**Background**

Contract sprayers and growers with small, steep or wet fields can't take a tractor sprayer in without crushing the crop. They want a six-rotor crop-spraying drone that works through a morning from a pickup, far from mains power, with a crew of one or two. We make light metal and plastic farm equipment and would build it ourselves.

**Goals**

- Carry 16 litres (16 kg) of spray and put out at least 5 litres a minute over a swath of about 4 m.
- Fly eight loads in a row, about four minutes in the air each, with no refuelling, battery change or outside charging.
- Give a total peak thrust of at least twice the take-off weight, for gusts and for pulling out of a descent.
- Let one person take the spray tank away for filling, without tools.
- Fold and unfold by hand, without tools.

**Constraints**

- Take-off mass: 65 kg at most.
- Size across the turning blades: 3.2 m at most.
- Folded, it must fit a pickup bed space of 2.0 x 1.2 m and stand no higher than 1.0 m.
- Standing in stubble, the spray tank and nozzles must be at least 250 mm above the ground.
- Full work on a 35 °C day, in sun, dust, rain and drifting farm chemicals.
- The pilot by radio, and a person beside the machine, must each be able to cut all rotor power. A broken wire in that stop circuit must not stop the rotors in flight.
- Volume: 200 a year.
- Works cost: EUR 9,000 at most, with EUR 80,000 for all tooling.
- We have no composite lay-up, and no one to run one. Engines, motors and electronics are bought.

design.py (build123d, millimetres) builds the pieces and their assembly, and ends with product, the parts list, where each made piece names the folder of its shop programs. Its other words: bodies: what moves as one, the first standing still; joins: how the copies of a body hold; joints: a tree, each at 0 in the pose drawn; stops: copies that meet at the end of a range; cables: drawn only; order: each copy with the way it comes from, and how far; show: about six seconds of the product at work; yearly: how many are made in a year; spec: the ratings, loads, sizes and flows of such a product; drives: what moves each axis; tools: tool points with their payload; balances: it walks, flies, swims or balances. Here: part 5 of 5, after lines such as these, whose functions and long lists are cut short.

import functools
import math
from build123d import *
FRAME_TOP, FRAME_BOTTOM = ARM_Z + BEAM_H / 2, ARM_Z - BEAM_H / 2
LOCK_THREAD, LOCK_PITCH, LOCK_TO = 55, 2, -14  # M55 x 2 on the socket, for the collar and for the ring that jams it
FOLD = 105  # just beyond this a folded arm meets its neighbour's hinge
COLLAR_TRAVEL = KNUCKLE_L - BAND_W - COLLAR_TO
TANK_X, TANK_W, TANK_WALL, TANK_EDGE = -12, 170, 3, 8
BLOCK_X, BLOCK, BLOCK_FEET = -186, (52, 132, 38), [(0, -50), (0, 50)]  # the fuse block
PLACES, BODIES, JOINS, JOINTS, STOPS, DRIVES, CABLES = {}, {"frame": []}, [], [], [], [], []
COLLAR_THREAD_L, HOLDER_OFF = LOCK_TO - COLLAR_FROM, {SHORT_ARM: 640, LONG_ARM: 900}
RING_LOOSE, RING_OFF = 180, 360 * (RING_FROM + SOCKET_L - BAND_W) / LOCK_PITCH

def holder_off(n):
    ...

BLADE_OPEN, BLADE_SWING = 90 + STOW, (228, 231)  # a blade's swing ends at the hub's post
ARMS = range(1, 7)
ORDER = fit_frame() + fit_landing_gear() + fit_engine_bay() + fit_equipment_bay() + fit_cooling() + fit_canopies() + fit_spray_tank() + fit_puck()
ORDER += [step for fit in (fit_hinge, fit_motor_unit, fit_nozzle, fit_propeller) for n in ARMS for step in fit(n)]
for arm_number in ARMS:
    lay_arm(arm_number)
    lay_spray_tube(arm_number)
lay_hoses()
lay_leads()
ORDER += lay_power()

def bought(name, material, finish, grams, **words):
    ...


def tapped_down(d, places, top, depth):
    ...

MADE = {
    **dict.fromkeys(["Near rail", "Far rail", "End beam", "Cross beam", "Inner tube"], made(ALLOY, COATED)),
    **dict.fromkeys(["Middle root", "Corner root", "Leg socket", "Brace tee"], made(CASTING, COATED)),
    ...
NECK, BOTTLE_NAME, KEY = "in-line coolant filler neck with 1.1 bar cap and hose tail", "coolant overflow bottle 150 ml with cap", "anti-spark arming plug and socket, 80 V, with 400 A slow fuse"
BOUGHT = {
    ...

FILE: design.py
    "Fuse block": bought("sealed fuse block with minus bar and current sensor, 80 V, 500 A peak, six 80 A bolt-down fuses and a separately fed 10 A way", "PBT and copper", "dark grey plastic", 320, threads=tapped_down(4, BLOCK_FEET, 0, -10)),
    "Main socket": bought(KEY, "PA66", "black plastic", 60), "Main plug": bought(KEY, "PA66", "red plastic", 50),
    "Flight controller": bought("flight controller with inertial unit, barometer and two power inputs, 5 V 3 W", "cased board", "dark grey plastic", 95),
    "Radio": bought("radio control and telemetry receiver 2.4 GHz, 5 V 1 W", "cased board", "black plastic", 20),
    "Stop receiver": bought("coded 868 MHz stop receiver, 5 V 0.3 W, normally open output that holds once tripped, with a hand-held sender, guarded button, 50 m", "cased board", "red plastic", 9),
    "Satellite puck": bought("satellite receiver with compass, 5 V 0.5 W, on a clip for 40 mm tube", "ABS", "black plastic", 48),
}


def collars(travel):
    """All six drawn back so far; they turn while they are on their thread."""
    return {f"collar {n}.{part}": value for n in ARMS for part, value in (("slide", travel), ("turn", 360 * min(travel, COLLAR_THREAD_L) / LOCK_PITCH))}


BLADES_OPEN = {f"blade {n}{letter}": BLADE_OPEN for n in ARMS for letter in "ab"}
RUNNING = {"crank": 2880, "near fan": 1080, "far fan": 1080, "near pump": 1440, "far pump": 1440, "throttle": 60}

product = {
    "name": "Six-rotor petrol-electric spraying drone",
    "yearly": 200,
    "pieces": {**{piece: {"folder": piece.lower().replace(" ", "_"), **entry} for piece, entry in MADE.items()}, **BOUGHT},
    "bodies": BODIES,
    "joins": JOINS,
    "joints": JOINTS,
    "stops": STOPS,
    "drives": DRIVES,
    "tools": [{"on": "Spray tank-1", "at": [TANK_X, 0, FRAME_TOP - 80], "payload_kg": 16}],
    "balances": True,
    # 58 V bus, on 25 mm2: two 7S packs in series (420 A) and, behind its 150 A fuse, the generator's rectifier (103 A) meet in the pack socket. From there the plus runs
    #   through the arming plug's 400 A slow fuse and the contactor to the fuse block. Six rotors at their peak take 460 A, for seconds.
    #   Hover takes 134 A with a full tank and 87 A with an empty one; the packs give the excess, under 1 Ah a load, and are charged later in the flight.
    #   The rectifier's crowbar holds the bus under 63 V; the board's suppressor clamps at 97 V, and its converters and the speed controllers bear 100 V.
    # Six rotor motors: three phase wires each from its 80 A speed controller. An 80 A fuse, a sleeved harness (6 mm2 plus and minus, twisted so that
    #   the compass feels nothing, and a signal pair) and a keyed plug lead to it. The signal pairs come from the board's sockets and join the harnesses in the fuse block.
    # 58 V, 7 A to the board from the contactor's input stud, by a wire of its own to the block's 10 A way: two fans (1.7 A each) and the coolant pump (0.5 A), a fuse and a two-core lead each;
    #   the contactor's two coils, and through its auxiliary contact two spray pumps (1 A each, drivers built in), a fuse and a three-core lead each.
    # 5 V, 1 A from each of the board's two converters: the flight controller's two power inputs. It feeds radio and satellite puck, a lead each.
    #   The board also feeds the stop receiver, by a three-core lead that brings back its output to the stop line.
    # 12 V, 0.1 A from each speed controller: its lamp board, two wires.
    # Sensors, through the board to the flight controller: bus voltage and current, flow meter and empty sensor, the packs' thermistors, and the engine's CAN lead.
    # Generator: three phases and the engine's harness (ignition, throttle servo, crank and head sensors, fuel probe) in one loom to the rectifier's controller.
    # Stop: two channels of the radio together, the hand-held radio stop, or with the blades at rest the guarded switch, trip the contactor and earth the ignition,
    #   without the flight controller. The contactor latches, and switch and stop receiver close to stop, so no broken wire or lost hand-held signal stops a rotor in flight.
    "cables": CABLES,
    "order": ORDER,
    "show": [
        {"move": {f"ring {n}": RING_LOOSE for n in ARMS}, "seconds": 0.2},
        {"move": collars(COLLAR_THREAD_L), "seconds": 0.4},
        {"move": collars(COLLAR_TRAVEL), "seconds": 0.2},
        {"move": {f"arm {n}": FOLD for n in ARMS}, "seconds": 1.2},
        {"move": {f"arm {n}": 0 for n in ARMS}, "seconds": 1.2},
        {"move": collars(COLLAR_THREAD_L), "seconds": 0.2},
        {"move": collars(0), "seconds": 0.4},
        {"move": {f"ring {n}": 0 for n in ARMS}, "seconds": 0.2},
        {"move": {name: travel for n in ARMS for name, travel in holder_off(n).items()}, "seconds": 0.5},
        {"move": BLADES_OPEN, "seconds": 0.7},
        {"light": True, "seconds": 0.3},
        {"move": {**RUNNING, **{f"rotor {n}": 2160 for n in ARMS}}, "seconds": 3, "steady": True},
    ],
    "spec": {"grams": 36000, "volts": 58, "watts": 6000,
             "hot": {"Engine-1": 95, "Silencer-1": 300},
             "loads": [{"on": f"Controller case-{n}", "newtons": 215, "way": [0, 0, 1]} for n in (1, 2)]},  # a rotor's full thrust
}
